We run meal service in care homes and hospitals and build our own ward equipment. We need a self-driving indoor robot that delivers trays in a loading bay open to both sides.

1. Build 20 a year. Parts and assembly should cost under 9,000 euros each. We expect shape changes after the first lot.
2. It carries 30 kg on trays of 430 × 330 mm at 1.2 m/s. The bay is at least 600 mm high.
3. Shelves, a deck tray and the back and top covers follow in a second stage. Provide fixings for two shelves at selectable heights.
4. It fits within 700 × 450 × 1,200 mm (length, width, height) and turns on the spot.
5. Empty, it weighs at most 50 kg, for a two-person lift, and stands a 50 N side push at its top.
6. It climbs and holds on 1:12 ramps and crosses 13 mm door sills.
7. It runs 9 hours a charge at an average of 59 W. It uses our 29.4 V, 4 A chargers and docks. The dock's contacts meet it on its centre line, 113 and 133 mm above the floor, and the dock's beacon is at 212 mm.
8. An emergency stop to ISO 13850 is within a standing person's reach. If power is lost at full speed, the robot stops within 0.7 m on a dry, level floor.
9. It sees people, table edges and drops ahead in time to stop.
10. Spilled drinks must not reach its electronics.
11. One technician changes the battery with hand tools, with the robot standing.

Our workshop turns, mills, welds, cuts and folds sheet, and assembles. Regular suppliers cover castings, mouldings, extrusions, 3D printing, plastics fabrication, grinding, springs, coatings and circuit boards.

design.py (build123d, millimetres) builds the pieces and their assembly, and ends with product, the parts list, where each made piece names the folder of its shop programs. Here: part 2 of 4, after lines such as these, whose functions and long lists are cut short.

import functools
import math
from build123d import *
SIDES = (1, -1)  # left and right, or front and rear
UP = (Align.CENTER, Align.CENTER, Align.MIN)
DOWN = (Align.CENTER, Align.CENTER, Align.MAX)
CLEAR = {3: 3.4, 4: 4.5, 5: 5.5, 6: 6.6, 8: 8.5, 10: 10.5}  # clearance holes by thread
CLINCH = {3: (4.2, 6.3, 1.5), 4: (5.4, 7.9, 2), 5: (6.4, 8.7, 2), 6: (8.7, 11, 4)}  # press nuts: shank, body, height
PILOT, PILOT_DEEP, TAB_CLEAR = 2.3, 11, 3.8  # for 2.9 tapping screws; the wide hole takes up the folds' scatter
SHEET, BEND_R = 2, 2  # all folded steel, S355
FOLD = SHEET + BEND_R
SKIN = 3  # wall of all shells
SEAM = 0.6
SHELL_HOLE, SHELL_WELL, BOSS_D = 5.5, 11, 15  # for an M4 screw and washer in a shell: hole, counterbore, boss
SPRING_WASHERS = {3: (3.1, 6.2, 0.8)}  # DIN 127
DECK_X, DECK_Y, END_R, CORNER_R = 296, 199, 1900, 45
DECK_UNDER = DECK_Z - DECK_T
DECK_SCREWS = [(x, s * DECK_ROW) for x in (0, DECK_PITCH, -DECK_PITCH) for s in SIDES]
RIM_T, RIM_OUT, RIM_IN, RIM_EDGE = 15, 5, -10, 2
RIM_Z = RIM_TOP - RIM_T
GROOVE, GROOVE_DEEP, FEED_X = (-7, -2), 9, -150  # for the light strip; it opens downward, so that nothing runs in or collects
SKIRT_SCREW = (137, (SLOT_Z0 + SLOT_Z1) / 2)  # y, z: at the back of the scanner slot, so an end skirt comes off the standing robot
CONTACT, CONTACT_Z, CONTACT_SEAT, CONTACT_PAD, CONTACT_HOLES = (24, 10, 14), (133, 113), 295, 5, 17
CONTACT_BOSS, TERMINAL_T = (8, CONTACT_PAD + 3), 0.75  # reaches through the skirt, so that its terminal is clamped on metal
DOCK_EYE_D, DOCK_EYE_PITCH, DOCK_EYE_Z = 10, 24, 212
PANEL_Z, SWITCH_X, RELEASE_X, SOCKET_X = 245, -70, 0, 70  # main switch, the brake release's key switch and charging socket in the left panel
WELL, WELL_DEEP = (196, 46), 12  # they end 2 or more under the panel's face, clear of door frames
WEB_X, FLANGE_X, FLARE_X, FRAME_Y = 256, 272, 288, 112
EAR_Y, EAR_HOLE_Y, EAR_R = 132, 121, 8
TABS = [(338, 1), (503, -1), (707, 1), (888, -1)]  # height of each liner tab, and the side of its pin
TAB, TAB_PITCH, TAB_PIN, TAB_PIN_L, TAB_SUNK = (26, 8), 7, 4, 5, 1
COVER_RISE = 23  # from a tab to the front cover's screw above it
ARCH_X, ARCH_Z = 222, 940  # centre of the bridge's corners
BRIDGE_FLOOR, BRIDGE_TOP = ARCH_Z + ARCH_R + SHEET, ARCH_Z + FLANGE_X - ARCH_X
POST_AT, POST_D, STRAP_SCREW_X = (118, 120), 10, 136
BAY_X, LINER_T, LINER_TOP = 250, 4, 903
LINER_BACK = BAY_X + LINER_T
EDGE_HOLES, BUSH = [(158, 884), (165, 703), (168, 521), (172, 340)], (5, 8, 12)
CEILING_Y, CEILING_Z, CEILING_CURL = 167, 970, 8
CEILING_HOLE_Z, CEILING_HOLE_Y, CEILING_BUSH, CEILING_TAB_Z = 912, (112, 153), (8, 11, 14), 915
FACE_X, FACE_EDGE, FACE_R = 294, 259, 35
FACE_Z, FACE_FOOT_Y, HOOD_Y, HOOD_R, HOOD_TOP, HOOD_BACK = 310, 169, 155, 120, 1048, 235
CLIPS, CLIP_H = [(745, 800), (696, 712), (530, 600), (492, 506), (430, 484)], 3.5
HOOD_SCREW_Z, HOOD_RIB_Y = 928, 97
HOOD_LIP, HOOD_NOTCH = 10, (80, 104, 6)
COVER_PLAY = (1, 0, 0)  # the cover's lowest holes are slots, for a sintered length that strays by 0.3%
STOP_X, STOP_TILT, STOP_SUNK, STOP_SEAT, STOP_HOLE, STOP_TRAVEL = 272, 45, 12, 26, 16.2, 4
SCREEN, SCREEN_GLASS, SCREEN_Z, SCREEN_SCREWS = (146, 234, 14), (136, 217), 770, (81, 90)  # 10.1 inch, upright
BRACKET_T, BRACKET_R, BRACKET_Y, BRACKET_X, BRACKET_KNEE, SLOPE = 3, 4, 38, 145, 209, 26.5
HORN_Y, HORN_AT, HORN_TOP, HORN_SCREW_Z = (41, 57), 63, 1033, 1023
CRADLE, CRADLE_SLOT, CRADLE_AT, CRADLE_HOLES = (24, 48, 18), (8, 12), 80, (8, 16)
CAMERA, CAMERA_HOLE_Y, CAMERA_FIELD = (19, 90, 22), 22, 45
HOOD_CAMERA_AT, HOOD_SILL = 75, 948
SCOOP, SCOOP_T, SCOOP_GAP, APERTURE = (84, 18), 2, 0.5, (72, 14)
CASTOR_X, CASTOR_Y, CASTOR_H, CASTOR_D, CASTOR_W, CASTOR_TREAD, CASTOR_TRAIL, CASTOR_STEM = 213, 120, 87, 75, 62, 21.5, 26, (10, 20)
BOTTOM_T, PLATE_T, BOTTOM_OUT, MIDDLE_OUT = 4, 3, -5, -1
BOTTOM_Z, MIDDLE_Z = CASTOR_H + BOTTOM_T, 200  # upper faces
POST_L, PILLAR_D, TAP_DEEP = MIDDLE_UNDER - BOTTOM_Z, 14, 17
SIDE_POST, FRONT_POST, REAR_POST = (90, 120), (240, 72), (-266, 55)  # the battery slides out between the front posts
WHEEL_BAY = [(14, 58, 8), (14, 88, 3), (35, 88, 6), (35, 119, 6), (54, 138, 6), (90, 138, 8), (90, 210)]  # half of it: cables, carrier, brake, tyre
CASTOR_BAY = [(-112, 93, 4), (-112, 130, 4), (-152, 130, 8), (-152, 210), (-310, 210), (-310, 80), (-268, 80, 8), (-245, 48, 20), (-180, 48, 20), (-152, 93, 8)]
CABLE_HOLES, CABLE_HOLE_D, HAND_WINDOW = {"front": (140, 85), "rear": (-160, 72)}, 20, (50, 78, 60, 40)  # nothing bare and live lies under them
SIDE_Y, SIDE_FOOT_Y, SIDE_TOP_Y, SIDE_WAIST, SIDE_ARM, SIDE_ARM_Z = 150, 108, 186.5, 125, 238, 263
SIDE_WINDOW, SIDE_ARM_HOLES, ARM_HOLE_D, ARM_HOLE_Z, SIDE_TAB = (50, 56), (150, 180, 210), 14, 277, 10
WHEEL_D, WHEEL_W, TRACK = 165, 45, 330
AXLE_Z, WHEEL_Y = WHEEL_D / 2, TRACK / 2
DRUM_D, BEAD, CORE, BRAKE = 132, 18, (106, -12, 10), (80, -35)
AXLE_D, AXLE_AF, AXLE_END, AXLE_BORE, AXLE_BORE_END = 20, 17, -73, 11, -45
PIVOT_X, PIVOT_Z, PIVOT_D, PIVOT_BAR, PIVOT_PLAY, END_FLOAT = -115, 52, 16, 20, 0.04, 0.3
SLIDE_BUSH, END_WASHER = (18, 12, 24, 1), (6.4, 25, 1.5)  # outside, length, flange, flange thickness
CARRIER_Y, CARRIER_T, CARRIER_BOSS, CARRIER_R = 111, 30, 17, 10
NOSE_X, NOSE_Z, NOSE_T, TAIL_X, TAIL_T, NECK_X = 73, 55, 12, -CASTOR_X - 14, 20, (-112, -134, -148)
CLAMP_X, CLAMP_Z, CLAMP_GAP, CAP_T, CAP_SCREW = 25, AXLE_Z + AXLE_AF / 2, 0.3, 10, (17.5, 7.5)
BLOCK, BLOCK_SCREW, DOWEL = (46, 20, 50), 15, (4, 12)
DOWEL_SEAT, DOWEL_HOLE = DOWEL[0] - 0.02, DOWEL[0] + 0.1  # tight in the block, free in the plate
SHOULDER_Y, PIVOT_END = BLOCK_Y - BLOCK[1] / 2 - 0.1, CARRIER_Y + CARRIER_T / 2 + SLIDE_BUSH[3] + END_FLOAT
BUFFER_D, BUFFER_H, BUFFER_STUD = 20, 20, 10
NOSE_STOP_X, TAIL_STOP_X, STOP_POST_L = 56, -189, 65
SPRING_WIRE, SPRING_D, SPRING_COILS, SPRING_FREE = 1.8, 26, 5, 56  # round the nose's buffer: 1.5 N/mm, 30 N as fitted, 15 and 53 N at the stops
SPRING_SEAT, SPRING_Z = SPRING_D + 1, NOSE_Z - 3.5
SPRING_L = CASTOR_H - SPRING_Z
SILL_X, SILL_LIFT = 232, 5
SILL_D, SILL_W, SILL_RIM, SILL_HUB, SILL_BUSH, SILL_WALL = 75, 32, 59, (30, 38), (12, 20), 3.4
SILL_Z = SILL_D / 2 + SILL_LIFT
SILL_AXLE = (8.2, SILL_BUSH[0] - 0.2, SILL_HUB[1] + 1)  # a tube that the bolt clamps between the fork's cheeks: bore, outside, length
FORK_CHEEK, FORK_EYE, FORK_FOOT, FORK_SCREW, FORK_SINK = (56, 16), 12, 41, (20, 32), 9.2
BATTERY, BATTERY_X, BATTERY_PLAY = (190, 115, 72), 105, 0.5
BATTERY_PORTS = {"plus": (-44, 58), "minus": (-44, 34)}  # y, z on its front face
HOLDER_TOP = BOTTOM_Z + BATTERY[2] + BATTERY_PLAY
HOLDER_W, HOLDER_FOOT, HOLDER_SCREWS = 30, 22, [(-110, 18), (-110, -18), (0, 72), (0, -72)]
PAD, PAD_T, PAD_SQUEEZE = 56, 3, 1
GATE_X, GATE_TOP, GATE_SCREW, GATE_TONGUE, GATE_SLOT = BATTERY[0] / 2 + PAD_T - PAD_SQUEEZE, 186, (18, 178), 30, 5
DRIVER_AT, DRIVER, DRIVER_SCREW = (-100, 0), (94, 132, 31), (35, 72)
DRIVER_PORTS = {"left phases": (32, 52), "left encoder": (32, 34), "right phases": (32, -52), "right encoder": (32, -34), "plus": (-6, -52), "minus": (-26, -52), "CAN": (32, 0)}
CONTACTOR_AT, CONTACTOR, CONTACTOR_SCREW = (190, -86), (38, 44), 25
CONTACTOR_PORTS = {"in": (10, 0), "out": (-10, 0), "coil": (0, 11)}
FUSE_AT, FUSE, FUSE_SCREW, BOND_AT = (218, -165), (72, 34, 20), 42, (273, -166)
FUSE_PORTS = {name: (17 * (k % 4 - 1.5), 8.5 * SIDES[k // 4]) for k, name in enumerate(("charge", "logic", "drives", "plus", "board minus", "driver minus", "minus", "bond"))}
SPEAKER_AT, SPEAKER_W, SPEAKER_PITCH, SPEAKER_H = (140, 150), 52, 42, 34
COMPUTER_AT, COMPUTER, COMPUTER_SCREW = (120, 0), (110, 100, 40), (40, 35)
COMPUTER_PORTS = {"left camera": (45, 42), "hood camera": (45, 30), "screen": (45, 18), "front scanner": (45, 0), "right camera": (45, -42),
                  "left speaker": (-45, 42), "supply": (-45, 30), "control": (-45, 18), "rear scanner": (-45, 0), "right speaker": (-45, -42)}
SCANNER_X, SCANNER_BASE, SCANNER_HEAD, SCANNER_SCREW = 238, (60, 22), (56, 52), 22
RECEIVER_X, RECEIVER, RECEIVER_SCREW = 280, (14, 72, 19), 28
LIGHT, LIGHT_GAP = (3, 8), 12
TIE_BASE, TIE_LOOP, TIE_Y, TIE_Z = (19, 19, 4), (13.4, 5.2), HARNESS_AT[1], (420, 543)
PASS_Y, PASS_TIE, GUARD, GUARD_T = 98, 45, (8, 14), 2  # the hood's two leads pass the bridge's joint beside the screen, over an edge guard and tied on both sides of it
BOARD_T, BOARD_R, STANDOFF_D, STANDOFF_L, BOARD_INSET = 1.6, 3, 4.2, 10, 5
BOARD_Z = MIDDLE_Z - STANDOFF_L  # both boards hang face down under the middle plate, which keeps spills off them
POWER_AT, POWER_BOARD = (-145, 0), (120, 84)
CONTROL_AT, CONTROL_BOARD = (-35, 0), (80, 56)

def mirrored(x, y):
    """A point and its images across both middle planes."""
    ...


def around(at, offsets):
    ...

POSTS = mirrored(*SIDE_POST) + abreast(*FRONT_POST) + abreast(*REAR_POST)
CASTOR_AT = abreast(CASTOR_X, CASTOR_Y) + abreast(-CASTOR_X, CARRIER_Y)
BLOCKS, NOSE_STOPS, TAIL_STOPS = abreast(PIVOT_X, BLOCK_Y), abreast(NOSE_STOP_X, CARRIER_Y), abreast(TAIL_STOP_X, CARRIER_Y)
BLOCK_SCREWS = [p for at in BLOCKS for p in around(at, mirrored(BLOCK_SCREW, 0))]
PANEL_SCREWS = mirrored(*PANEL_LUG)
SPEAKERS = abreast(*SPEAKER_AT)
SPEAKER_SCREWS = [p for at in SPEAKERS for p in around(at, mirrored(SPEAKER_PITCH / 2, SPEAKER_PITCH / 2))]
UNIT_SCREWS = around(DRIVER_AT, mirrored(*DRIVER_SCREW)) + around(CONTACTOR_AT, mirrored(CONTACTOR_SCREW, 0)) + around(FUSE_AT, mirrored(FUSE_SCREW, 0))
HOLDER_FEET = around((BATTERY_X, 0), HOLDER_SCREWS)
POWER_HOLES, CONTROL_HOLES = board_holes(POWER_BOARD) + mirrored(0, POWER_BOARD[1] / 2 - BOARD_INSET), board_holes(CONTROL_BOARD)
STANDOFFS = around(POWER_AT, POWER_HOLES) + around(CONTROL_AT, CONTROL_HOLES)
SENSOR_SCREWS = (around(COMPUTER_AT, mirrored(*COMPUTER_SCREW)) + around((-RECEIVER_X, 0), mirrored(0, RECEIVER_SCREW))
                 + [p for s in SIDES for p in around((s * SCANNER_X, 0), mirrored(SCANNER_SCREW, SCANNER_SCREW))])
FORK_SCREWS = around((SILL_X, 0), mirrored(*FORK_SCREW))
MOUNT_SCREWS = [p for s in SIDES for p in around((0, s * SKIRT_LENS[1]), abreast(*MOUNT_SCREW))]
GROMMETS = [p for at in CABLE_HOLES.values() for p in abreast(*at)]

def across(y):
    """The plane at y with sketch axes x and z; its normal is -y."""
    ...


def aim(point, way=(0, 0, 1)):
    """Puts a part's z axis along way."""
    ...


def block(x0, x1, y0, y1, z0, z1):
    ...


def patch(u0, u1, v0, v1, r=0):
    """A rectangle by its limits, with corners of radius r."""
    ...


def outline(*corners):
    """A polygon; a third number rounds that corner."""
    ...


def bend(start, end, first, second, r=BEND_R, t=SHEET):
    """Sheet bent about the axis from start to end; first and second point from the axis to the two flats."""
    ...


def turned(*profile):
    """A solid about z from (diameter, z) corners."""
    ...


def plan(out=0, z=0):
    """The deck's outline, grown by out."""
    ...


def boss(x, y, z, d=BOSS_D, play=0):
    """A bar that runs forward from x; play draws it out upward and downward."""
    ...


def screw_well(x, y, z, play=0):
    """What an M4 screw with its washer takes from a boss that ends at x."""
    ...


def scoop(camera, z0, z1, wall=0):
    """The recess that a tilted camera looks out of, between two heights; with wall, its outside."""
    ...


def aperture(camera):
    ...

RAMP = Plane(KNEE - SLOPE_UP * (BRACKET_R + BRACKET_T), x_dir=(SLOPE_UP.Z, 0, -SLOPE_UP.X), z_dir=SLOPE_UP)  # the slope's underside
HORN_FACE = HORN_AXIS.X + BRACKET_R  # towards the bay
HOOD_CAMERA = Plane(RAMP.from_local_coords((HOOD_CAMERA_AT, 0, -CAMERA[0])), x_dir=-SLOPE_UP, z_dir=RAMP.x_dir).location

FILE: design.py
def make_ceiling():
    z0, r = LINER_TOP + SEAM, BAY_X - ARCH_X
    with BuildPart() as ceiling:
        with BuildLine(Plane.XZ) as path:
            FilletPolyline((BAY_X, z0), (BAY_X, CEILING_Z), (-BAY_X, CEILING_Z), (-BAY_X, z0), radius=r)
        with BuildSketch(Plane.XY.offset(z0)):  # its edges curl away from the bay
            add(patch(BAY_X, BAY_X + 3 * CEILING_CURL, -CEILING_Y, CEILING_Y, CEILING_CURL))
            add(patch(BAY_X + SKIN, BAY_X + 4 * CEILING_CURL, SKIN - CEILING_Y, CEILING_Y - SKIN, CEILING_CURL - SKIN), mode=Mode.SUBTRACT)
            add(patch(0, BAY_X + CEILING_CURL, -DECK_Y, DECK_Y), mode=Mode.INTERSECT)
        sweep(path=path.line)
        for e in SIDES:
            for s in SIDES:
                add(block(e * (BAY_X + 1), e * (FLANGE_X - SHEET), s * EAR_HOLE_Y - TAB[1] / 2, s * EAR_HOLE_Y + TAB[1] / 2, CEILING_TAB_Z - 7, CEILING_TAB_Z + 7))
                with Locations(aim((e * (FLANGE_X - SHEET), s * EAR_HOLE_Y, CEILING_TAB_Z), (e, 0, 0))):
                    Hole(PILOT / 2, PILOT_DEEP)
                with Locations(aim((e * LINER_BACK, s * CEILING_HOLE_Y[1], CEILING_HOLE_Z), (e, 0, 0))):
                    Cylinder(CEILING_BUSH[2] / 2 + 1, LINER_T - 1, align=DOWN)
                    Hole(CEILING_BUSH[1] / 2 + 0.1, LINER_T)
                with Locations(aim((e * LINER_BACK, s * CEILING_HOLE_Y[0], CEILING_HOLE_Z), (e, 0, 0))):
                    Hole(BUSH[1] / 2, LINER_T)
        with Locations(*[(POST_AT[0], s * POST_AT[1], BRIDGE_TOP - SHEET) for s in SIDES]):
            Cylinder(POST_D / 2, BRIDGE_TOP - SHEET - CEILING_Z - 1, align=DOWN)
            Hole(PILOT / 2, PILOT_DEEP)
    return ceiling.part


# The glossy face: one skin, parted into front cover and hood

def face_y(z):
    return HOOD_Y + (FACE_FOOT_Y - HOOD_Y) * (HOOD_TOP - HOOD_R - z) / (HOOD_TOP - HOOD_R - FACE_Z)


@functools.cache
def face_body(wall=0):
    z0, z1 = FACE_Z - 10, HOOD_TOP - wall
    half = [(face_y(z0) - wall, z0), (face_y(z1) - wall, z1, HOOD_R - wall)]
    with BuildPart() as body:
        extrude(Plane.YZ.offset(HOOD_BACK) * outline(*half, *[(-c[0], *c[1:]) for c in half[::-1]]), FACE_X - wall - HOOD_BACK)
        fillet(body.faces().sort_by(Axis.X)[-1].edges().sort_by(Axis.Z)[1:], FACE_R - wall)
    return body.part


def face_shell(bosses, z0, z1):
    """The skin between two heights; the bosses stand inside it."""
    with BuildPart() as shell:
        add(face_body())
        add(face_body(SKIN).cut(*bosses), mode=Mode.SUBTRACT)
        add(block(HOOD_BACK, FACE_X, -DECK_Y, DECK_Y, z0, z1), mode=Mode.INTERSECT)
    return shell.part


COVER_SCREW_Z = [z + COVER_RISE for z, _ in TABS[:3]]
SCREEN_X = FACE_X - SKIN - SCREEN[2]  # its back
STOP_UP = Vector(0, math.sin(math.radians(STOP_TILT)), math.cos(math.radians(STOP_TILT)))
STOP = Plane(Vector(STOP_X, HOOD_Y - HOOD_R, HOOD_TOP - HOOD_R) + STOP_UP * (HOOD_R - STOP_SUNK), x_dir=(1, 0, 0), z_dir=STOP_UP).location


def make_front_cover():
    # Its face continues the hood
    ears = [(s * EAR_HOLE_Y, z, play) for z, play in zip(COVER_SCREW_Z, COVER_PLAY) for s in SIDES]
    screws = around((0, SCREEN_Z), mirrored(*SCREEN_SCREWS))
    with BuildPart() as cover:
        add(face_shell([boss(FLANGE_X, y, z, play=play) for y, z, play in ears] + [boss(SCREEN_X + SHEET, y, z, 8) for y, z in screws], FACE_Z, LINER_TOP))
        add(block(0, FACE_EDGE, -DECK_Y, DECK_Y, 0, HOOD_TOP), mode=Mode.SUBTRACT)
        with BuildSketch(Plane.YZ.offset(FACE_EDGE)):  # catches for side trims, which are not fitted
            for s in SIDES:
                for a, b in CLIPS:
                    add(outline((s * (face_y(a) - 2.5), a), (s * (face_y(a) + CLIP_H), a + 4, 3), (s * (face_y(b) + CLIP_H), b - 4, 3), (s * (face_y(b) - 2.5), b)))
        extrude(amount=10)
        with BuildSketch(Plane.YZ.offset(FACE_X)):  # screen window
            with Locations((0, SCREEN_Z)):
                RectangleRounded(*SCREEN_GLASS, 2)
        extrude(amount=-SKIN, mode=Mode.SUBTRACT)
        for ear_hole in ears:
            add(screw_well(FLANGE_X, *ear_hole), mode=Mode.SUBTRACT)
        with Locations(*[aim((SCREEN_X + SHEET, y, z), (-1, 0, 0)) for y, z in screws]):
            Hole(PILOT / 2, 10)
    return cover.part


def camera_room(grow):
    """A depth camera's body, grown all round. It looks along x from x = 0."""
    with BuildPart() as room:
        with BuildSketch(Plane.YZ.offset(grow)):
            RectangleRounded(CAMERA[1] + 2 * grow, CAMERA[2] + 2 * grow, 9 + grow)
        extrude(amount=-CAMERA[0] - 2 * grow)
    return room.part


def stop_dish(wall=0):
    """The stop button's seat, which drains sideways; with wall, its outside."""
    d, tall = STOP_SEAT + wall, 2 * STOP_SUNK
    return turned((0, -wall), (d, -wall), (d + 2 * (tall + wall), tall), (0, tall)).moved(STOP)


def make_hood():
    ears = [(s * EAR_HOLE_Y, HOOD_SCREW_Z) for s in SIDES]
    horns = [(s * sum(HORN_Y) / 2, HORN_SCREW_Z) for s in SIDES]
    inner = FACE_X - SKIN
    ribs = [block(inner - 6, FACE_X, s * HOOD_RIB_Y - 1.5, s * HOOD_RIB_Y + 1.5, ARCH_Z, HOOD_TOP) for s in SIDES] + [block(inner - 4, FACE_X, -HOOD_RIB_Y, HOOD_RIB_Y, BRIDGE_FLOOR, BRIDGE_FLOOR + 2)]
    y0, y1, deep = HOOD_NOTCH
    ribs += [block(HOOD_BACK, HOOD_BACK + SKIN, -y0, y0, HORN_SCREW_Z, HOOD_TOP) - face_body(HOOD_LIP)]  # the lip on its rim
    with BuildPart() as hood:
        add(face_shell([boss(FLANGE_X, y, z) for y, z in ears] + [boss(HORN_FACE + BRACKET_T, y, z, 9) for y, z in horns] + ribs, LINER_TOP + SEAM, HOOD_TOP + 1))
        with BuildSketch(Plane.XZ):  # its rear edge follows the ceiling
            top = CEILING_Z + FACE_EDGE - BAY_X
            add(outline((0, LINER_TOP), (FACE_EDGE, LINER_TOP), (FACE_EDGE, top, FACE_EDGE - ARCH_X), (0, top)))
        extrude(amount=DECK_Y, both=True, mode=Mode.SUBTRACT)
        add([block(HOOD_BACK, HOOD_BACK + deep, s * y0, s * y1, HORN_SCREW_Z, HOOD_TOP) for s in SIDES], mode=Mode.SUBTRACT)
        with BuildPart(mode=Mode.PRIVATE) as brow:  # over the camera's front edge
            add(camera_room(SCOOP_GAP + SCOOP_T).moved(HOOD_CAMERA))
            split(bisect_by=Plane.YZ.offset(inner))
        add([brow.part, scoop(HOOD_CAMERA, HOOD_SILL, HOOD_TOP, SCOOP_T) & face_body(1)])
        add([camera_room(SCOOP_GAP).moved(HOOD_CAMERA), scoop(HOOD_CAMERA, HOOD_SILL, HOOD_TOP), aperture(HOOD_CAMERA)], mode=Mode.SUBTRACT)
        add(stop_dish(SKIN) & face_body(1))
        add(stop_dish(), mode=Mode.SUBTRACT)
        with Locations(STOP):
            Hole(STOP_HOLE / 2 + 0.1, SKIN)  # IEC 60947-5-1 panel hole, 16.2 to 16.4
        for ear_hole in ears:
            add(screw_well(FLANGE_X, *ear_hole), mode=Mode.SUBTRACT)
        with Locations(*[aim((HORN_FACE + BRACKET_T, y, z), (-1, 0, 0)) for y, z in horns]):
            Hole(PILOT / 2, 9)
    return hood.part


# Chassis

def holes(points, d):
    """Round holes to take out of a sketch."""
    with BuildSketch() as sketch:
        with Locations(*points):
            Circle(d / 2)
    return sketch.sketch


def make_bottom_plate():
    gate = BATTERY_X + GATE_X + SHEET
    with BuildPart() as plate:
        with BuildSketch(Plane.XY.offset(BOTTOM_Z)):
            add(plan(BOTTOM_OUT))
            for corners in (WHEEL_BAY + [(-c[0], *c[1:]) for c in WHEEL_BAY[::-1]], CASTOR_BAY):
                add([outline(*[(x, s * y, *r) for x, y, *r in corners]) for s in SIDES], mode=Mode.SUBTRACT)
            with Locations(*SPEAKERS), GridLocations(9, 0, 4, 1):  # sound slots
                SlotOverall(30, 5, rotation=90, mode=Mode.SUBTRACT)
            add(patch(gate - GATE_SLOT, gate, -GATE_TONGUE / 2 - 0.5, GATE_TONGUE / 2 + 0.5), mode=Mode.SUBTRACT)
            add([holes(POSTS + BLOCK_SCREWS, CLEAR[6]), holes(BLOCKS, DOWEL_HOLE), holes(CASTOR_AT[:2], CLEAR[10]), holes(PANEL_SCREWS, SHELL_HOLE),
                 holes(NOSE_STOPS, 6), holes(UNIT_SCREWS + HOLDER_FEET + [BOND_AT], 4), holes(SPEAKER_SCREWS, 3)], mode=Mode.SUBTRACT)  # the last three tapped
        extrude(amount=-BOTTOM_T)
        with Locations(*[(*p, BOTTOM_Z) for p in FORK_SCREWS]):  # flush, as the battery slides over them
            CounterSinkHole(CLEAR[4] / 2, FORK_SINK / 2, BOTTOM_T, 90)
    return plate.part


def make_middle_plate():
    with BuildPart() as plate:
        with BuildSketch(Plane.XY.offset(MIDDLE_Z)):
            add(plan(MIDDLE_OUT))
            with Locations(HAND_WINDOW[:2]):
                RectangleRounded(*HAND_WINDOW[2:], 6, mode=Mode.SUBTRACT)
            add([holes(POSTS + TAIL_STOPS, CLEAR[6]), holes(GROMMETS, CABLE_HOLE_D), holes(MOUNT_SCREWS, CLEAR[4]), holes(SENSOR_SCREWS, CLEAR[3]), holes(STANDOFFS, STANDOFF_D)], mode=Mode.SUBTRACT)
        extrude(amount=-PLATE_T)
    return plate.part


def make_side_frame():
    """Carries the deck over the scanner slots."""
    z0, z1 = MIDDLE_Z + FOLD, DECK_UNDER - FOLD
    y0, y1 = SIDE_Y - BEND_R, SIDE_Y + FOLD
    with BuildPart() as frame:
        with BuildSketch(across(SIDE_Y)):
            half = [(SIDE_WAIST, z0), (SIDE_WAIST, SIDE_ARM_Z, 6), (SIDE_ARM, SIDE_ARM_Z, 10), (SIDE_ARM, z1)]
            add(outline(*half, *[(-c[0], *c[1:]) for c in half[::-1]]))
            with Locations(*[(x, PANEL_Z) for x in (SWITCH_X, RELEASE_X, SOCKET_X)]):
                RectangleRounded(*SIDE_WINDOW, 14, mode=Mode.SUBTRACT)
            add(holes([(s * x, ARM_HOLE_Z) for x in SIDE_ARM_HOLES for s in SIDES], ARM_HOLE_D), mode=Mode.SUBTRACT)
        extrude(amount=-SHEET)
        add(bend((-SIDE_WAIST, y0, z0), (SIDE_WAIST, y0, z0), (0, 1, 0), (0, 0, -1)))
        with BuildSketch(Plane.XY.offset(MIDDLE_Z)):
            add(outline((-SIDE_WAIST, y0), (-SIDE_WAIST, SIDE_FOOT_Y, 4), (SIDE_WAIST, SIDE_FOOT_Y, 4), (SIDE_WAIST, y0)))
            add(holes([(s * SIDE_POST[0], SIDE_POST[1]) for s in SIDES], CLEAR[6]), mode=Mode.SUBTRACT)
        extrude(amount=SHEET)
        add(bend((-SIDE_ARM, y1, z1), (SIDE_ARM, y1, z1), (0, -1, 0), (0, 0, 1)))
        with BuildSketch(Plane.XY.offset(DECK_UNDER)):
            add(outline((-SIDE_ARM, y1), (-SIDE_ARM, SIDE_TOP_Y, 4), (SIDE_ARM, SIDE_TOP_Y, 4), (SIDE_ARM, y1)))
            add(holes([p for p in DECK_SCREWS if p[1] > 0], CLINCH[6][0]), mode=Mode.SUBTRACT)
        extrude(amount=-SHEET)
        y, z = SKIRT_SCREW
        for e in SIDES:  # tabs for the end skirts' screws
            add(bend((e * SIDE_WAIST, y0, z - SIDE_TAB), (e * SIDE_WAIST, y0, z + SIDE_TAB), (0, 1, 0), (e, 0, 0)))
            with BuildSketch(Plane.YZ.offset(e * (SIDE_WAIST + BEND_R + SHEET / 2))):
                add(outline((y0, z - SIDE_TAB), (y0, z + SIDE_TAB), (y - SIDE_TAB, z + SIDE_TAB, 4), (y - SIDE_TAB, z - SIDE_TAB, 4)))
                add(holes([SKIRT_SCREW], CLINCH[4][0]), mode=Mode.SUBTRACT)
            extrude(amount=SHEET / 2, both=True)
    return frame.part


def pillar(length):
    """A bar that is tapped M6 at both ends."""
    with BuildPart() as bar:
        Cylinder(PILLAR_D / 2, length, align=UP)
        chamfer(bar.edges().filter_by(GeomType.CIRCLE), 0.5)
        with Locations(aim((0, 0, length)), aim((0, 0, 0), (0, 0, -1))):
            Hole(3, TAP_DEEP)
    return bar.part


def make_post():
    return pillar(POST_L)


def make_stop_post():
    return pillar(STOP_POST_L)


def make_battery_holder():
    """A tunnel, about the battery's middle: a leg behind, one on each side, and a lip in front for the gate."""
    w, z, low, front = HOLDER_W, HOLDER_TOP - BEND_R, BOTTOM_Z + FOLD, GATE_X - FOLD
    x, y = BATTERY[0] / 2, BATTERY[1] / 2 + BATTERY_PLAY
    with BuildPart() as holder:
        add([block(BEND_R - x, front, -w, w, HOLDER_TOP, HOLDER_TOP + SHEET), block(-w, w, BEND_R - y, y - BEND_R, HOLDER_TOP, HOLDER_TOP + SHEET)])
        for turn, d in ((90, y), (180, x), (270, y)):
            with Locations(Rot(0, 0, turn)):
                add([bend((d - BEND_R, -w, z), (d - BEND_R, w, z), (0, 0, 1), (1, 0, 0)), block(d, d + SHEET, -w, w, low, z),
                     bend((d + FOLD, -w, low), (d + FOLD, w, low), (-1, 0, 0), (0, 0, -1)), block(d + FOLD, d + HOLDER_FOOT, -w, w, BOTTOM_Z, BOTTOM_Z + SHEET)])
        add(bend((front, -w, HOLDER_TOP + FOLD), (front, w, HOLDER_TOP + FOLD), (0, 0, -1), (1, 0, 0)))
        with BuildSketch(Plane.YZ.offset(GATE_X)):
            add(patch(-w, w, HOLDER_TOP + FOLD, GATE_TOP))
            add(holes([(s * GATE_SCREW[0], GATE_SCREW[1]) for s in SIDES], CLINCH[4][0]), mode=Mode.SUBTRACT)
        extrude(amount=-SHEET)
        with Locations(*[(*p, BOTTOM_Z + SHEET) for p in HOLDER_SCREWS]):
            Hole(CLEAR[4] / 2, SHEET)
    return holder.part


def make_battery_gate():
    """Its tongue stands in the bottom plate; with its two screws out, it lifts off and the battery slides out forward."""
    half = [(GATE_TONGUE / 2, CASTOR_H, 1.5), (GATE_TONGUE / 2, BOTTOM_Z + 0.5), (HOLDER_W, BOTTOM_Z + 0.5, 3), (HOLDER_W, GATE_TOP, 3)]
    with BuildPart() as gate:
        with BuildSketch():
            add(outline(*half, *[(-c[0], *c[1:]) for c in half[::-1]]))
            add(holes([(s * GATE_SCREW[0], GATE_SCREW[1]) for s in SIDES], CLEAR[4]), mode=Mode.SUBTRACT)
        extrude(amount=SHEET)
    return gate.part


def make_battery_pad():
    """Firm foam, drawn free; the gate squeezes it by a third."""
    with BuildPart() as pad:
        with BuildSketch():
            RectangleRounded(PAD, PAD, 8)
        extrude(amount=PAD_T)
    return pad.part


# Suspension

def carrier_outline():
    slot, seat, top = AXLE_D / 2 + 0.1, AXLE_Z - AXLE_AF / 2, CLAMP_Z - CLAMP_GAP
    back, tail = PIVOT_Z + CARRIER_BOSS, CASTOR_H + TAIL_T
    return outline((slot, seat), (slot, top), (CLAMP_X, top), (CLAMP_X, NOSE_Z, CARRIER_R), (NOSE_X, NOSE_Z, 1), (NOSE_X, NOSE_Z - NOSE_T, 4),
                   (PIVOT_X - CARRIER_BOSS, PIVOT_Z - CARRIER_BOSS, 2 * CARRIER_R), (NECK_X[2], CASTOR_H, 2 * CARRIER_R), (TAIL_X, CASTOR_H, 1), (TAIL_X, tail, 4),
                   (NECK_X[1], tail, CARRIER_R), (NECK_X[0], back, 2 * CARRIER_R), (-CLAMP_X, back, CARRIER_R), (-CLAMP_X, top), (-slot, top), (-slot, seat))


def make_carrier():
    with BuildPart() as carrier:
        extrude(Plane.XZ * carrier_outline(), CARRIER_T / 2, both=True)
        with Locations(*[aim((PIVOT_X, s * CARRIER_T / 2, PIVOT_Z), (0, s, 0)) for s in SIDES]):
            CounterSinkHole(SLIDE_BUSH[0] / 2, SLIDE_BUSH[0] / 2 + 0.3, CARRIER_T, 90)
        with Locations((-CASTOR_X, 0, CASTOR_H + TAIL_T)):
            Hole(CASTOR_STEM[0] / 2, TAIL_T)  # M10
        with Locations(*[(*p, CLAMP_Z - CLAMP_GAP) for p in mirrored(*CAP_SCREW)]):
            Hole(3, TAP_DEEP)  # M6
        with Locations((NOSE_STOP_X, 0, NOSE_Z)):
            Hole(SPRING_SEAT / 2, NOSE_Z - SPRING_Z)
    return carrier.part


def make_rocker_spring():
    return ring(SPRING_D - 2 * SPRING_WIRE, SPRING_D, 0, SPRING_L)


def make_axle_cap():
    with BuildPart() as cap:
        with BuildSketch():
            RectangleRounded(2 * CLAMP_X, CARRIER_T, 3)
            add(holes(mirrored(*CAP_SCREW), CLEAR[6]), mode=Mode.SUBTRACT)
        extrude(amount=CAP_T)
    return cap.part


BLOCK_TOP = CASTOR_H - PIVOT_Z  # above its bore
DOWEL_DRILL = (DOWEL[0] - 0.2, DOWEL[1] - BOTTOM_T + 1.7)


def make_pivot_block():
    d, deep = DOWEL_DRILL
    with BuildPart() as part:
        with Locations((0, 0, BLOCK_TOP)):
            Box(*BLOCK, align=DOWN)
            with Locations(*mirrored(BLOCK_SCREW, 0)):
                Hole(3, TAP_DEEP)  # M6
            Hole(DOWEL_SEAT / 2, DOWEL[1] - BOTTOM_T)
            add(turned((0, 0), (d, 0), (d, 0.3 * d - deep), (0, -deep)), mode=Mode.SUBTRACT)  # the drill's point
        with Locations(*[aim((0, s * BLOCK[1] / 2, 0), (0, s, 0)) for s in SIDES]):
            CounterSinkHole(PIVOT_D / 2, PIVOT_D / 2 + 0.5, BLOCK[1], 90)
        Cylinder(3, BLOCK[2] - BLOCK_TOP, align=DOWN, mode=Mode.SUBTRACT)  # M6, for the set screw
    return part.part

PIVOT_JOURNAL = [(PIVOT_D - 1.5, PIVOT_END), (PIVOT_D - PIVOT_PLAY, PIVOT_END - 0.75), (PIVOT_D - PIVOT_PLAY, SHOULDER_Y), (PIVOT_BAR - 1, SHOULDER_Y), (PIVOT_BAR, SHOULDER_Y - 0.5)]  # (diameter, z)


def make_pivot_shaft():
    """One bar through both carriers, which keeps the wheels upright and in line."""
    with BuildPart() as shaft:
        add(turned((0, PIVOT_END), *PIVOT_JOURNAL, *[(d, -z) for d, z in PIVOT_JOURNAL[::-1]], (0, -PIVOT_END)))
        with Locations(*[aim((0, 0, s * PIVOT_END), (0, 0, s)) for s in SIDES]):
            Hole(3, TAP_DEEP)  # M6
    return shaft.part


def ring(bore, outside, z0, z1, edge=0):
    with BuildPart() as part:
        with BuildSketch(Plane.XY.offset(z0)):
            Circle(outside / 2)
            if bore:
                Circle(bore / 2, mode=Mode.SUBTRACT)
        extrude(amount=z1 - z0)
        if edge:
            chamfer(part.edges().filter_by(GeomType.CIRCLE), edge)
    return part.part


# Sill wheel

def make_fork_cheek():
    """One side of the wheel's fork, with its foot folded outward."""
    x, y, z = FORK_CHEEK[0] / 2, SILL_AXLE[2] / 2 + FOLD, CASTOR_H - FOLD
    half = [(x, z), (x, CASTOR_H - FORK_CHEEK[1]), (FORK_EYE, SILL_Z - FORK_EYE, FORK_EYE - 2)]
    with BuildPart() as cheek:
        with BuildSketch(across(y - BEND_R)):
            add(outline(*half, *[(-c[0], *c[1:]) for c in half[::-1]]))
            add(holes([(0, SILL_Z)], CLEAR[8]), mode=Mode.SUBTRACT)
        extrude(amount=SHEET)
        add(bend((-x, y, z), (x, y, z), (0, -1, 0), (0, 0, 1)))
        with BuildSketch(Plane.XY.offset(CASTOR_H)):
            add(outline((-x, y), (x, y), (x, FORK_FOOT, 4), (-x, FORK_FOOT, 4)))
            add(holes([(s * FORK_SCREW[0], FORK_SCREW[1]) for s in SIDES], CLINCH[4][0]), mode=Mode.SUBTRACT)
        extrude(amount=-SHEET)
    return cheek.part


def make_sill_axle():
    bore, outside, length = SILL_AXLE
    return ring(bore, outside, -length / 2, length / 2)


def make_sill_centre():
    inside, (hub, length) = SILL_RIM / 2 - SILL_WALL, SILL_HUB
    with BuildPart() as centre:
        with Locations((0, 0, length / 2)):
            Cylinder(SILL_RIM / 2, SILL_W)
            Cylinder(inside, SILL_W, mode=Mode.SUBTRACT)
            Cylinder(inside + 0.1, SILL_WALL)  # web
            with PolarLocations((inside + hub / 2) / 2, 6):
                Box(inside - hub / 2 + 2, 0.8 * SILL_WALL, 0.75 * SILL_W)  # ribs
            Cylinder(hub / 2, length)
            Cylinder(SILL_BUSH[1] / 2, length, mode=Mode.SUBTRACT)
    return centre.part


def make_sill_tread():
    with BuildPart() as tread:
        with Locations((0, 0, SILL_HUB[1] / 2)):
            Cylinder(SILL_D / 2, SILL_W)
            fillet(tread.edges().filter_by(GeomType.CIRCLE), 0.16 * SILL_W)
            Cylinder(SILL_RIM / 2, SILL_W, mode=Mode.SUBTRACT)
    return tread.part


def make_sill_bush():
    return ring(*SILL_BUSH, 0, SILL_HUB[1])


# Hub motor, a bought unit

AXLE_SHOULDER = CARRIER_Y + CARRIER_T / 2 - WHEEL_Y  # lies against the carrier


def make_stator():
    """All that stands still: the hollow axle with its flats, the brake, the core."""
    (core, z0, z1), (brake, back) = CORE, BRAKE
    with BuildPart() as stator:
        add(turned((0, AXLE_BORE_END), (AXLE_BORE, AXLE_BORE_END), (AXLE_BORE, AXLE_END), (AXLE_D - 2, AXLE_END), (AXLE_D, AXLE_END + 1), (AXLE_D, AXLE_SHOULDER), (AXLE_D + 8, AXLE_SHOULDER),
                   (AXLE_D + 8, back), (brake - 2, back), (brake, back + 1), (brake, z0), (core, z0), (core, z1), (AXLE_D, z1), (AXLE_D, BEAD), (0, BEAD)))
        add([block(-AXLE_D, AXLE_D, s * AXLE_AF / 2, s * AXLE_D, AXLE_END, AXLE_SHOULDER) for s in SIDES], mode=Mode.SUBTRACT)
    return stator.part


def make_hub():
    (core, z0, z1), w, gap = CORE, WHEEL_W / 2, 0.5
    with BuildPart() as hub:
        add(turned((0, w), (2 * AXLE_D, w), (2 * AXLE_D + 8, BEAD), (DRUM_D, BEAD), (DRUM_D, -BEAD), (DRUM_D - 6, 1 - w), (BRAKE[0] + 2 * gap, 1 - w), (BRAKE[0] + 2 * gap, z0 - gap),
                   (core + 2 * gap, z0 - gap), (core + 2 * gap, z1 + gap), (AXLE_D + 0.1, z1 + gap), (AXLE_D + 0.1, BEAD + 0.1), (0, BEAD + 0.1)))
    return hub.part


def make_tyre():
    r, w = WHEEL_D / 2, WHEEL_W / 2
    with BuildPart() as tyre:
        with BuildSketch(Plane.XZ):
            add(outline((DRUM_D / 2, -BEAD), (DRUM_D / 2 + 4, -BEAD), (DRUM_D / 2 + 7, -w), (r, -w, 8), (r, w, 8), (DRUM_D / 2 + 7, w), (DRUM_D / 2 + 4, BEAD), (DRUM_D / 2, BEAD)))
            with Locations((r, 0)), GridLocations(0, 16, 1, 2):
                Rectangle(4, 2.5, mode=Mode.SUBTRACT)
        revolve(axis=Axis.Z)
    return tyre.part


# Boards

def board(size, screws):
    with BuildPart() as pcb:
        with BuildSketch():
            RectangleRounded(*size, BOARD_R)
            add(holes(screws, 3.2), mode=Mode.SUBTRACT)
        extrude(amount=BOARD_T)
    return pcb.part


def make_power_board():
    return board(POWER_BOARD, POWER_HOLES)


def make_control_board():
    return board(CONTROL_BOARD, CONTROL_HOLES)


# Bought units

PORT, PORT_H = (12, 9), 5
SWITCH_DEEP, KEY_DEEP, STOP_DEEP, SOCKET_DEEP, TERMINAL_L = 26, 45, 34, 12, 15  # to the ends of their terminals
BARREL, SLEEVE_AT, STOP_NUT = 3.3, 5, (-6, -2)
STOP_TAB, STOP_TABS, STOP_PLUG = (2.8, 0.5, 6), mirrored(4.4, 6.65), (18, 18, 14)
KEY_BEZEL, KEY_BARREL, KEY_LOCK, KEY_TERMINAL = (30, 9), (22, 16), 19, 15


def sockets(points, z):
    """Keyed plug housings that stand on a unit's top."""
    with BuildPart() as part:
        with BuildSketch(Plane.XY.offset(z)):
            with Locations(*points):
                Rectangle(*PORT)
                with Locations((PORT[0] / 2, 0)):
                    Rectangle(2, 3)
        extrude(amount=PORT_H)
    return part.part


def make_battery():
    with BuildPart() as pack:
        Box(*BATTERY, align=UP)
        fillet(pack.edges(), 4)
        with Locations(Plane.YZ):
            add(sockets(BATTERY_PORTS.values(), BATTERY[0] / 2))
    return pack.part


def make_driver():
    with BuildPart() as driver:
        Box(DRIVER[0], 2 * DRIVER_SCREW[1] + 12, 3, align=UP)
        Box(*DRIVER, align=UP)
        with Locations((-26, 14, DRIVER[2])), GridLocations(7, 0, 5, 1):
            Box(3.5, 84, 8, mode=Mode.SUBTRACT)  # cooling ribs
        add(sockets(DRIVER_PORTS.values(), DRIVER[2]))
        with Locations(*[(*p, 3) for p in mirrored(*DRIVER_SCREW)]):
            Hole(CLEAR[4] / 2, 3)
    return driver.part


def make_contactor():
    with BuildPart() as contactor:
        with BuildSketch():
            SlotCenterToCenter(2 * CONTACTOR_SCREW, 14)
            add(holes(mirrored(CONTACTOR_SCREW, 0), CLEAR[4]), mode=Mode.SUBTRACT)
        extrude(amount=3)
        Cylinder(CONTACTOR[0] / 2, CONTACTOR[1], align=UP)
        with Locations(*[(*p, CONTACTOR[1]) for p in CONTACTOR_PORTS.values()]):  # two power studs and the coil's plug
            Cylinder(4.5, PORT_H, align=UP)
    return contactor.part


def make_fuse_block():
    with BuildPart() as holder:
        with BuildSketch():
            SlotCenterToCenter(2 * FUSE_SCREW, 12)
            add(holes(mirrored(FUSE_SCREW, 0), CLEAR[4]), mode=Mode.SUBTRACT)
        extrude(amount=3)
        Box(*FUSE, align=UP)
        add(sockets(FUSE_PORTS.values(), FUSE[2]))
    return holder.part


def make_speaker():
    with BuildPart() as speaker:
        with BuildSketch():
            RectangleRounded(SPEAKER_W, SPEAKER_W, 5)
            add(holes(mirrored(SPEAKER_PITCH / 2, SPEAKER_PITCH / 2), CLEAR[3]), mode=Mode.SUBTRACT)
        extrude(amount=2)
        add(turned((0, 2), (47, 2), (32, 20), (40, 20), (40, SPEAKER_H), (0, SPEAKER_H)))  # basket and magnet
        add(turned((0, 0), (42, 0), (14, 10), (0, 8)), mode=Mode.SUBTRACT)  # cone
    return speaker.part


def make_computer():
    with BuildPart() as computer:
        Box(*COMPUTER, align=UP)
        fillet(computer.edges().filter_by(Axis.Z), 3)
        with Locations((0, 0, COMPUTER[2])), GridLocations(7, 0, 10, 1):
            Box(4, COMPUTER[1], 16, mode=Mode.SUBTRACT)  # cooling ribs
        add(sockets(COMPUTER_PORTS.values(), COMPUTER[2]))
        with Locations(*mirrored(*COMPUTER_SCREW)):
            Cylinder(1.5, 7, align=UP, mode=Mode.SUBTRACT)
    return computer.part


def make_scanner():
    (w, h), (d, top) = SCANNER_BASE, SCANNER_HEAD
    with BuildPart() as scanner:
        with BuildSketch():
            RectangleRounded(w, w, 6)
        extrude(amount=h)
        add(turned((0, h), (d, h), (d, h + 8), (d - 6, top - 2), (d - 10, top), (0, top)))  # the window that the beam turns behind
        add(block(-w / 2 - PORT_H, -w / 2, -6, 6, 8, 18))  # socket
        with Locations(*mirrored(SCANNER_SCREW, SCANNER_SCREW)):
            Cylinder(1.5, 7, align=UP, mode=Mode.SUBTRACT)
    return scanner.part


def make_depth_camera():
    with BuildPart() as camera:
        add(camera_room(0))
        with Locations(*[aim((0, y, 0), (1, 0, 0)) for y in (-28, -8, 8, 28)]):
            Hole(4, 1)  # lenses and projector
        with Locations(*[aim((-CAMERA[0], s * CAMERA_HOLE_Y, 0), (-1, 0, 0)) for s in SIDES]):
            Hole(1.5, 7)
    return camera.part


def make_dock_receiver():
    with BuildPart() as receiver:
        Box(*RECEIVER, align=UP)
        with Locations(*[aim((-RECEIVER[0] / 2, k * DOCK_EYE_PITCH, DOCK_EYE_Z - MIDDLE_Z), (-1, 0, 0)) for k in (-1, 0, 1)]):
            Cylinder(3.5, 8, align=UP)  # infrared eyes
        with Locations(*mirrored(0, RECEIVER_SCREW)):
            Cylinder(1.5, 7, align=UP, mode=Mode.SUBTRACT)
    return receiver.part


def make_screen():
    """Its back lies on z = 0."""
    with BuildPart() as screen:
        Box(*SCREEN, align=UP)
        with BuildSketch():
            with GridLocations(0, 2 * SCREEN_SCREWS[1], 1, 2):
                SlotCenterToCenter(2 * SCREEN_SCREWS[0], 10)
            add(holes(mirrored(*SCREEN_SCREWS), CLEAR[3]), mode=Mode.SUBTRACT)
        extrude(amount=SHEET)
    return screen.part


def make_light_strip():
    """Taped round the groove's inner wall, so that it shines outward all round; its ends are bedded in neutral silicone."""
    with BuildPart() as strip:
        with BuildSketch(Plane.XY.offset(RIM_Z + GROOVE_DEEP - LIGHT[1])):
            add(plan(GROOVE[0] + LIGHT[0]))
            add([plan(GROOVE[0]), patch(FEED_X - 2 * LIGHT_GAP, FEED_X - LIGHT_GAP, 0, DECK_Y)], mode=Mode.SUBTRACT)
        extrude(amount=LIGHT[1])
    return strip.part


def make_castor_stem():
    with BuildPart() as stem:
        Cylinder(CASTOR_STEM[0] / 2, CASTOR_STEM[1], align=UP)
        chamfer(stem.edges().sort_by(Axis.Z)[-1], 1)
        with BuildSketch():
            RegularPolygon(8, 6, major_radius=False)
        extrude(amount=-3)
        Cylinder(CASTOR_STEM[0] / 2, CASTOR_D / 2, align=DOWN)  # swivel pin
    return stem.part


CASTOR_AXLE = CASTOR_D / 2 - CASTOR_H


def make_castor_hood():
    gap = CASTOR_W - 2 * CASTOR_TREAD
    with BuildPart() as hood:
        with BuildSketch(Plane.XZ):
            with Locations((CASTOR_TRAIL, CASTOR_AXLE)):
                Circle(CASTOR_D / 2 + 3)
                Rectangle(3 * CASTOR_D, 3 * CASTOR_D, rotation=35, align=(Align.CENTER, Align.MAX), mode=Mode.SUBTRACT)
        extrude(amount=CASTOR_W / 2 - 0.5, both=True)
        with Locations((0, 0, -3.2)):
            Cylinder(gap / 2 + 1.5, CASTOR_D / 2, align=DOWN)
        with Locations(aim((CASTOR_TRAIL, 0, CASTOR_AXLE), (0, 1, 0))):
            Cylinder(CASTOR_D * 0.3, gap)
            with Locations(*[(0, 0, s * (CASTOR_W + gap) / 4) for s in SIDES]):
                Cylinder(CASTOR_D / 2 + 1, CASTOR_TREAD, mode=Mode.SUBTRACT)
            Cylinder(3, CASTOR_W - 8)
        Cylinder(CASTOR_STEM[0] / 2 + 0.1, CASTOR_D + 0.4, mode=Mode.SUBTRACT)
    return hood.part


def make_castor_wheel():
    """About z, with the castor's middle plane at z = 0."""
    w, z0 = CASTOR_W / 2, CASTOR_W / 2 - CASTOR_TREAD + 0.3
    with BuildPart() as wheel:
        with Locations((0, 0, z0)):
            Cylinder(CASTOR_D / 2, w - z0, align=UP)
        fillet(wheel.edges().filter_by(GeomType.CIRCLE), 2.5)
        add(ring(14, CASTOR_D - 17, w - 1.5, w), mode=Mode.SUBTRACT)
        Cylinder(3.1, CASTOR_W - 7.8, mode=Mode.SUBTRACT)
    return wheel.part


def make_slide_bush():
    outside, length, flange, t = SLIDE_BUSH
    with BuildPart() as bush:
        add(turned((PIVOT_D, t - length), (outside - 0.9, t - length), (outside, t - length + 0.8), (outside, 0), (flange, 0), (flange, t), (PIVOT_D + 0.6, t), (PIVOT_D, t - 0.3)))
    return bush.part


def make_buffer():
    with BuildPart() as buffer:
        Cylinder(BUFFER_D / 2, BUFFER_H, align=UP)
        fillet(buffer.edges().sort_by(Axis.Z)[-1], 4)
        Cylinder(3, BUFFER_STUD, align=DOWN)
    return buffer.part


def make_tie_mount():
    """With its tie, drawn round cables that run along y."""
    (w, h), strap = TIE_LOOP, 1
    with BuildPart() as mount:
        with BuildSketch(Plane.XZ):
            with Locations((0, TIE_BASE[2] + h / 2)):
                SlotOverall(w + 2 * strap, h + 2 * strap)
                SlotOverall(w, h, mode=Mode.SUBTRACT)
        extrude(amount=1.25, both=True)
        Box(*TIE_BASE, align=UP)
    return mount.part


def make_edge_guard():
    """It grips both flanges of the joint, whose edge lies along y at x = 0."""
    deep, length = GUARD
    with BuildPart() as guard:
        with BuildSketch(Plane.XZ):
            add(patch(GUARD_T - deep, GUARD_T, -SHEET - GUARD_T, SHEET + GUARD_T, GUARD_T - 0.5))
            add(patch(-deep, 0, -SHEET, SHEET), mode=Mode.SUBTRACT)
        extrude(amount=length / 2, both=True)
    return guard.part


def make_grommet(d, bore, sheet, flange):
    """For a hole of diameter d; its groove takes the sheet from z = 0 down."""
    lip = 2
    with BuildPart() as grommet:
        with Locations((0, 0, lip / 2), (0, 0, -sheet - lip / 2)):
            Cylinder(flange / 2, lip)
        fillet(grommet.edges(), 0.4 * lip)
        Cylinder(d / 2, sheet, align=DOWN)
        Hole(bore / 2)
    return grommet.part


def make_ring_terminal():
    """Its ring lies on z = 0, and the lead leaves along x."""
    with BuildPart() as terminal:
        with BuildSketch():
            add([patch(0, SLEEVE_AT - 0.2, -1.4, 1.4), holes([(0, 0)], 5.7)])
            Circle(3.2 / 2, mode=Mode.SUBTRACT)
        extrude(amount=TERMINAL_T)
        with Locations(aim((0, 0, BARREL / 2), (1, 0, 0))):
            add(ring(BARREL - 2 * TERMINAL_T, BARREL, SLEEVE_AT - 0.8, SLEEVE_AT + 4))
    return terminal.part


def make_terminal_sleeve():
    with BuildPart() as sleeve:
        with Locations(aim((0, 0, BARREL / 2), (1, 0, 0))):
            add(ring(BARREL + 0.06, BARREL + 1, SLEEVE_AT, TERMINAL_L))
    return sleeve.part


def make_stop_body():
    with BuildPart() as body:
        add(turned((0, -9.5), (16, -9.5), (16, 0), (20, 0), (20, 4), (18, 5), (13.4, 5), (13.4, 0), (0, 0)))
    return body.part


def make_stop_head():
    with BuildPart() as head:
        add(turned((0, STOP_TRAVEL), (13.1, STOP_TRAVEL), (13.1, 13), (30, 13), (30, 27), (0, 27)))
        fillet(head.edges().sort_by(Axis.Z)[-1], 7)
    return head.part


def make_stop_nut():
    with BuildPart() as nut:
        add(ring(16, 20, *STOP_NUT))
        with PolarLocations(10, 12):
            Hole(1)  # flutes
    return nut.part


def make_stop_contacts():
    with BuildPart() as contacts:
        add([block(-10, 10, -10, 10, -15.5, -9.5), *[block(s * 0.15, s * 8.65, -8.9, 8.9, 6 - STOP_DEEP, -15.5) for s in SIDES]])
        with Locations(*[(*p, -STOP_DEEP) for p in STOP_TABS]):
            Box(*STOP_TAB, align=UP)
    return contacts.part


def make_stop_plug():
    """Four crimped receptacles in one housing, which covers the tabs."""
    with BuildPart() as plug:
        with Locations((0, 0, STOP_TAB[2] - STOP_DEEP)):
            Box(*STOP_PLUG, align=DOWN)
            fillet(plug.edges().filter_by(Axis.Z), 1.5)
            with Locations(*STOP_TABS):
                Box(STOP_TAB[0], STOP_TAB[1] - 0.04, STOP_TAB[2] + 1, align=DOWN, mode=Mode.SUBTRACT)  # sprung against the tab
    return plug.part


def make_key_head():
    (d, tall), (barrel, deep) = KEY_BEZEL, KEY_BARREL
    with BuildPart() as head:
        Cylinder(d / 2, tall, align=UP)
        chamfer(head.edges().sort_by(Axis.Z)[-1], 1.5)
        Cylinder(barrel / 2, deep, align=DOWN)
        with Locations((0, 11.5)):
            Box(3, 2.4, 2.4, align=DOWN)  # lug that sits in the hole's notch
        add([ring(0, KEY_LOCK + 0.3, 2, tall), ring(0, 16, -deep, -2)], mode=Mode.SUBTRACT)
    return head.part


def make_key_lock():
    with BuildPart() as lock:
        add(ring(0, KEY_LOCK, 2, KEY_BEZEL[1] + 0.5, 0.6))
        with Locations(Location((0, 0, KEY_BEZEL[1]), (0, 0, 45))):
            Box(2, 8, 10, mode=Mode.SUBTRACT)  # keyway
    return lock.part


def make_key_nut():
    with BuildPart() as nut:
        add(ring(KEY_BARREL[0], 28.6, -SKIN - 5, -SKIN))
        with PolarLocations(14.6, 12):
            Hole(1.2)  # flutes
    return nut.part


def make_key_contacts():
    with BuildPart() as contacts:
        add([block(-15, 15, -17, 17, -20, -12), block(-4.9, 4.9, -20, 20, -KEY_DEEP, -20)])
        add(ring(0, KEY_BARREL[0] + 0.1, -KEY_BARREL[1], -12), mode=Mode.SUBTRACT)
        with Locations(*[aim((0, s * KEY_TERMINAL, -KEY_DEEP), (0, 0, -1)) for s in SIDES]):
            Hole(3.3, 2)  # screw terminals
    return contacts.part


def make_switch_housing():
    with BuildPart() as housing:
        add([block(-15.5, 15.5, -12.5, 12.5, 0, 2.2), block(-14.15, 14.15, -10.9, 10.9, -17, 0)])
        for s in SIDES:  # snap wings
            extrude(Plane.XZ * outline((s * 14, -SKIN - 0.05), (s * 14.75, -SKIN - 0.05), (s * 14, -11)), 5, both=True)
        with Locations(*[(x, s * 5.5, -17) for x in (0, 10) for s in SIDES]):
            Box(0.8, 6.3, SWITCH_DEEP - 17, align=DOWN)  # push-on tabs
        add(block(-12.5, 12.5, -9.7, 9.7, -7, 3), mode=Mode.SUBTRACT)
        with Locations(aim((0, 0, 0), (0, 1, 0))):
            Cylinder(1.1, 21, mode=Mode.SUBTRACT)
    return housing.part


def make_switch_rocker():
    with BuildPart() as rocker:
        extrude(Plane.XZ * outline((-11, -3), (11, -3), (11.5, 4), (0, 4.5), (-10.5, 7.5)), 9.5, both=True)
        with Locations(aim((0, 0, 0), (0, 1, 0))):
            Cylinder(1, 20.8)
    return rocker.part


def make_socket():
    """Its flange lies behind the panel, at z = 0."""
    with BuildPart() as socket:
        add(turned((0, -7.5), (16, -7.5), (16, -2.5), (19, -2.5), (19, 0), (16, 0), (16, 11.5), (13.2, 11.5), (13.2, 2), (0, 2)))
        with Locations(*[(x, 0, -SOCKET_DEEP) for x, _ in mirrored(3.8, 0)]):
            Cylinder(1, SOCKET_DEEP + 9, align=UP)
    return socket.part


# Standard fasteners

def make_nut(d, flats, tall):
    with BuildPart() as nut:
        with BuildSketch():
            RegularPolygon(flats / 2, 6, major_radius=False)
            Circle(d / 2, mode=Mode.SUBTRACT)
        extrude(amount=tall)
    return nut.part


LOCK_NUTS = {8: (13, 6.8, 9.2), 10: (16, 8.4, 11.4)}  # ISO 7040: flats, height of the hexagon, whole height


def make_lock_nut(d):
    flats, low, tall = LOCK_NUTS[d]
    with BuildPart() as nut:
        add([make_nut(d, flats, low), turned((d, low), (flats - 1, low), (flats - 1, tall - 1), (0.8 * flats, tall), (d, tall))])
    return nut.part


def make_washer(bore, outside, t):
    return ring(bore, outside, 0, t)


def make_spring_washer(d):
    """Pressed flat."""
    bore, outside, t = SPRING_WASHERS[d]
    with BuildPart() as washer:
        add(make_washer(bore, outside, t))
        add(block(0, outside, -0.2, 0.2, 0, t), mode=Mode.SUBTRACT)
    return washer.part


def make_dowel():
    return ring(0, DOWEL[0], 0, DOWEL[1], 0.4)


def make_set_screw(d, length):
    with BuildPart() as screw:
        add(turned((0, -length), (0.8 * d, -length), (d, 0.1 * d - length), (d, 0), (0, 0)))
        with BuildSketch():
            RegularPolygon(d / 4, 6, major_radius=False)
        extrude(amount=-0.52 * d, mode=Mode.SUBTRACT)
    return screw.part


def make_press_nut(d):
    shank, body, tall = CLINCH[d]
    with BuildPart() as nut:
        add(turned((d, -0.9), (shank, -0.9), (shank, 0), (body, 0), (body, tall), (d, tall)))
    return nut.part


HEADS = {"ISO4762": {3: (5.5, 3, 2.5), 6: (10, 6, 5), 8: (13, 8, 6)}, "ISO7380": {3: (5.7, 1.65, 2), 4: (7.6, 2.2, 2.5), 5: (9.5, 2.75, 3)},
         "ISO10642": {3: (6.72, 1.86, 2), 4: (8.96, 2.48, 2.5), 6: (13.44, 3.72, 4)}, "ISO7045": {4: (8, 3.1, 0)}, "TAPPING": {2.9: (5.5, 2.4, 0)}}  # across, high, key


@functools.cache
def make_screw(kind, d, length):
    across_head, high, key = HEADS[kind][d]
    head = {"ISO4762": [(d, 0), (across_head, 0), (across_head, high - 0.6), (across_head - 1, high), (0, high)],
            "ISO7380": [(d, 0), (across_head, 0), (across_head, 0.15 * high), (0.8 * across_head, 0.65 * high), (0.45 * across_head, high), (0, high)],
            "ISO10642": [(d, -high), (across_head, 0), (0, 0)],
            "ISO7045": [(d, 0), (across_head, 0), (across_head, 0.4 * high), (0.6 * across_head, high), (0, high)],
            "TAPPING": [(d, 0), (across_head, 0), (across_head, high / 2), (0.65 * across_head, high), (0, high)]}[kind]
    tip = [(0.6, -length), (d, 0.8 * d - length)] if kind == "TAPPING" else [(0.78 * d, -length), (d, 0.12 * d - length)]
    with BuildPart() as screw:
        add(turned((0, -length), *tip, *head))
        with BuildSketch(Plane.XY.offset(head[-1][1])):
            if key:
                RegularPolygon(key / 2, 6, major_radius=False)
            else:
                Rectangle(3, 0.7)
                Rectangle(0.7, 3)
        extrude(amount=-0.6 * high, mode=Mode.SUBTRACT)
    return screw.part


# Where things go. What is left or in front comes first.

HALF_TURNS = (Location(), Rot(0, 0, 180))
X, Y, Z = Vector(1, 0, 0), Vector(0, 1, 0), Vector(0, 0, 1)
HUB = Plane((0, WHEEL_Y, AXLE_Z), x_dir=-X, z_dir=Y).location
CASTORS = [Location((*p, CASTOR_H), (0, 0, 180)) for p in CASTOR_AT]
WELL_Y = DECK_Y + RIM_OUT - WELL_DEEP
SWITCH, KEY, SOCKET = (Plane((x, y, PANEL_Z), x_dir=way, z_dir=Y).location for x, y, way in ((SWITCH_X, WELL_Y, X), (RELEASE_X, WELL_Y, -X), (SOCKET_X, WELL_Y - SKIN, X)))
SILL, SILL_PLACE = (aim((SILL_X, y, SILL_Z), Y) for y in (0, -SILL_HUB[1] / 2))
CRADLE_PLACE = HALF_TURNS[1] * RAMP.location * Pos(CRADLE_AT, 0, 0)
POWER, CONTROL = Location((*POWER_AT, BOARD_Z), (180, 0, 0)), Location((*CONTROL_AT, BOARD_Z), (0, 180, 0))
BATTERY_PLACE = Pos(BATTERY_X, 0, BOTTOM_Z)
TERMINALS = [Plane((CONTACT_BOSS[1] - CONTACT_SEAT, 0, z), x_dir=-Y, z_dir=X).location for z in CONTACT_Z]


def twice(part, *places):
    return [turn * place * part for turn in HALF_TURNS for place in places or [Location()]]


def standing(points, z, way=Z):
    return [aim((x, y, z), way) for x, y in points]


def facing(x, points, way=X):
    return [aim((x, y, z), way) for y, z in points]


def each(part, places):
    return [place * part for place in places]


def pairs(y, heights):
    return [(s * y, z) for z in heights for s in SIDES]


def names(piece, first=1, last=None):
    return [f"{piece}-{k}" for k in range(first, (last or first) + 1)]


def share(piece, count, k):
    """The k-th lot (from 1) of count copies."""
    return names(piece, count * (k - 1) + 1, count * k)


def put(copies, way=Z, travel=40):
    return {"put": copies, "from": list(way), "travel": travel}


def group(name, steps, way, travel):
    return [{"group": name, "steps": steps}, put(["@" + name], way, travel)]


def lead(d, finish, *corners, moving=0, body=None):
    """A cable through its corners, each bent at a little over three diameters; its first corners may ride on another body."""
    c, through = [Vector(p) for p in corners], []
    ways = [(b - a).normalized() for a, b in zip(c, c[1:])]
    spots = [(0, c[0], ways[0])]
    for k, (a, b) in enumerate(zip(ways, ways[1:]), 1):
        back = 3.2 * d * math.tan(math.radians(a.get_angle(b)) / 2)
        spots += [(k, c[k] - a * back, a), (k, c[k] + b * back, b)]
    for k, point, way in spots + [(len(c) - 1, c[-1], ways[-1])]:
        through.append([body if k < moving else "frame", [round(v, 2) for v in point], [round(v, 3) for v in way]])
    return {"d": d, "finish": finish + " plastic", "through": through}


def port(place, ports, top):
    """For a unit: its plug of that name, and the point at height z over or under it."""
    def ends(name, z, dx=0):
        x, y, face = (place * Pos(*ports[name], top)).position
        return [(x + dx, y, face), (x + dx, y, z)]
    return ends


def through_plate(which, s, dx, dy, z0, z1):
    """Two corners of a cable that passes a grommet of the middle plate on side s, off its middle by dx and dy."""
    x, y = CABLE_HOLES[which]
    return [(x + dx, s * (y + dy), z) for z in (z0, z1)]
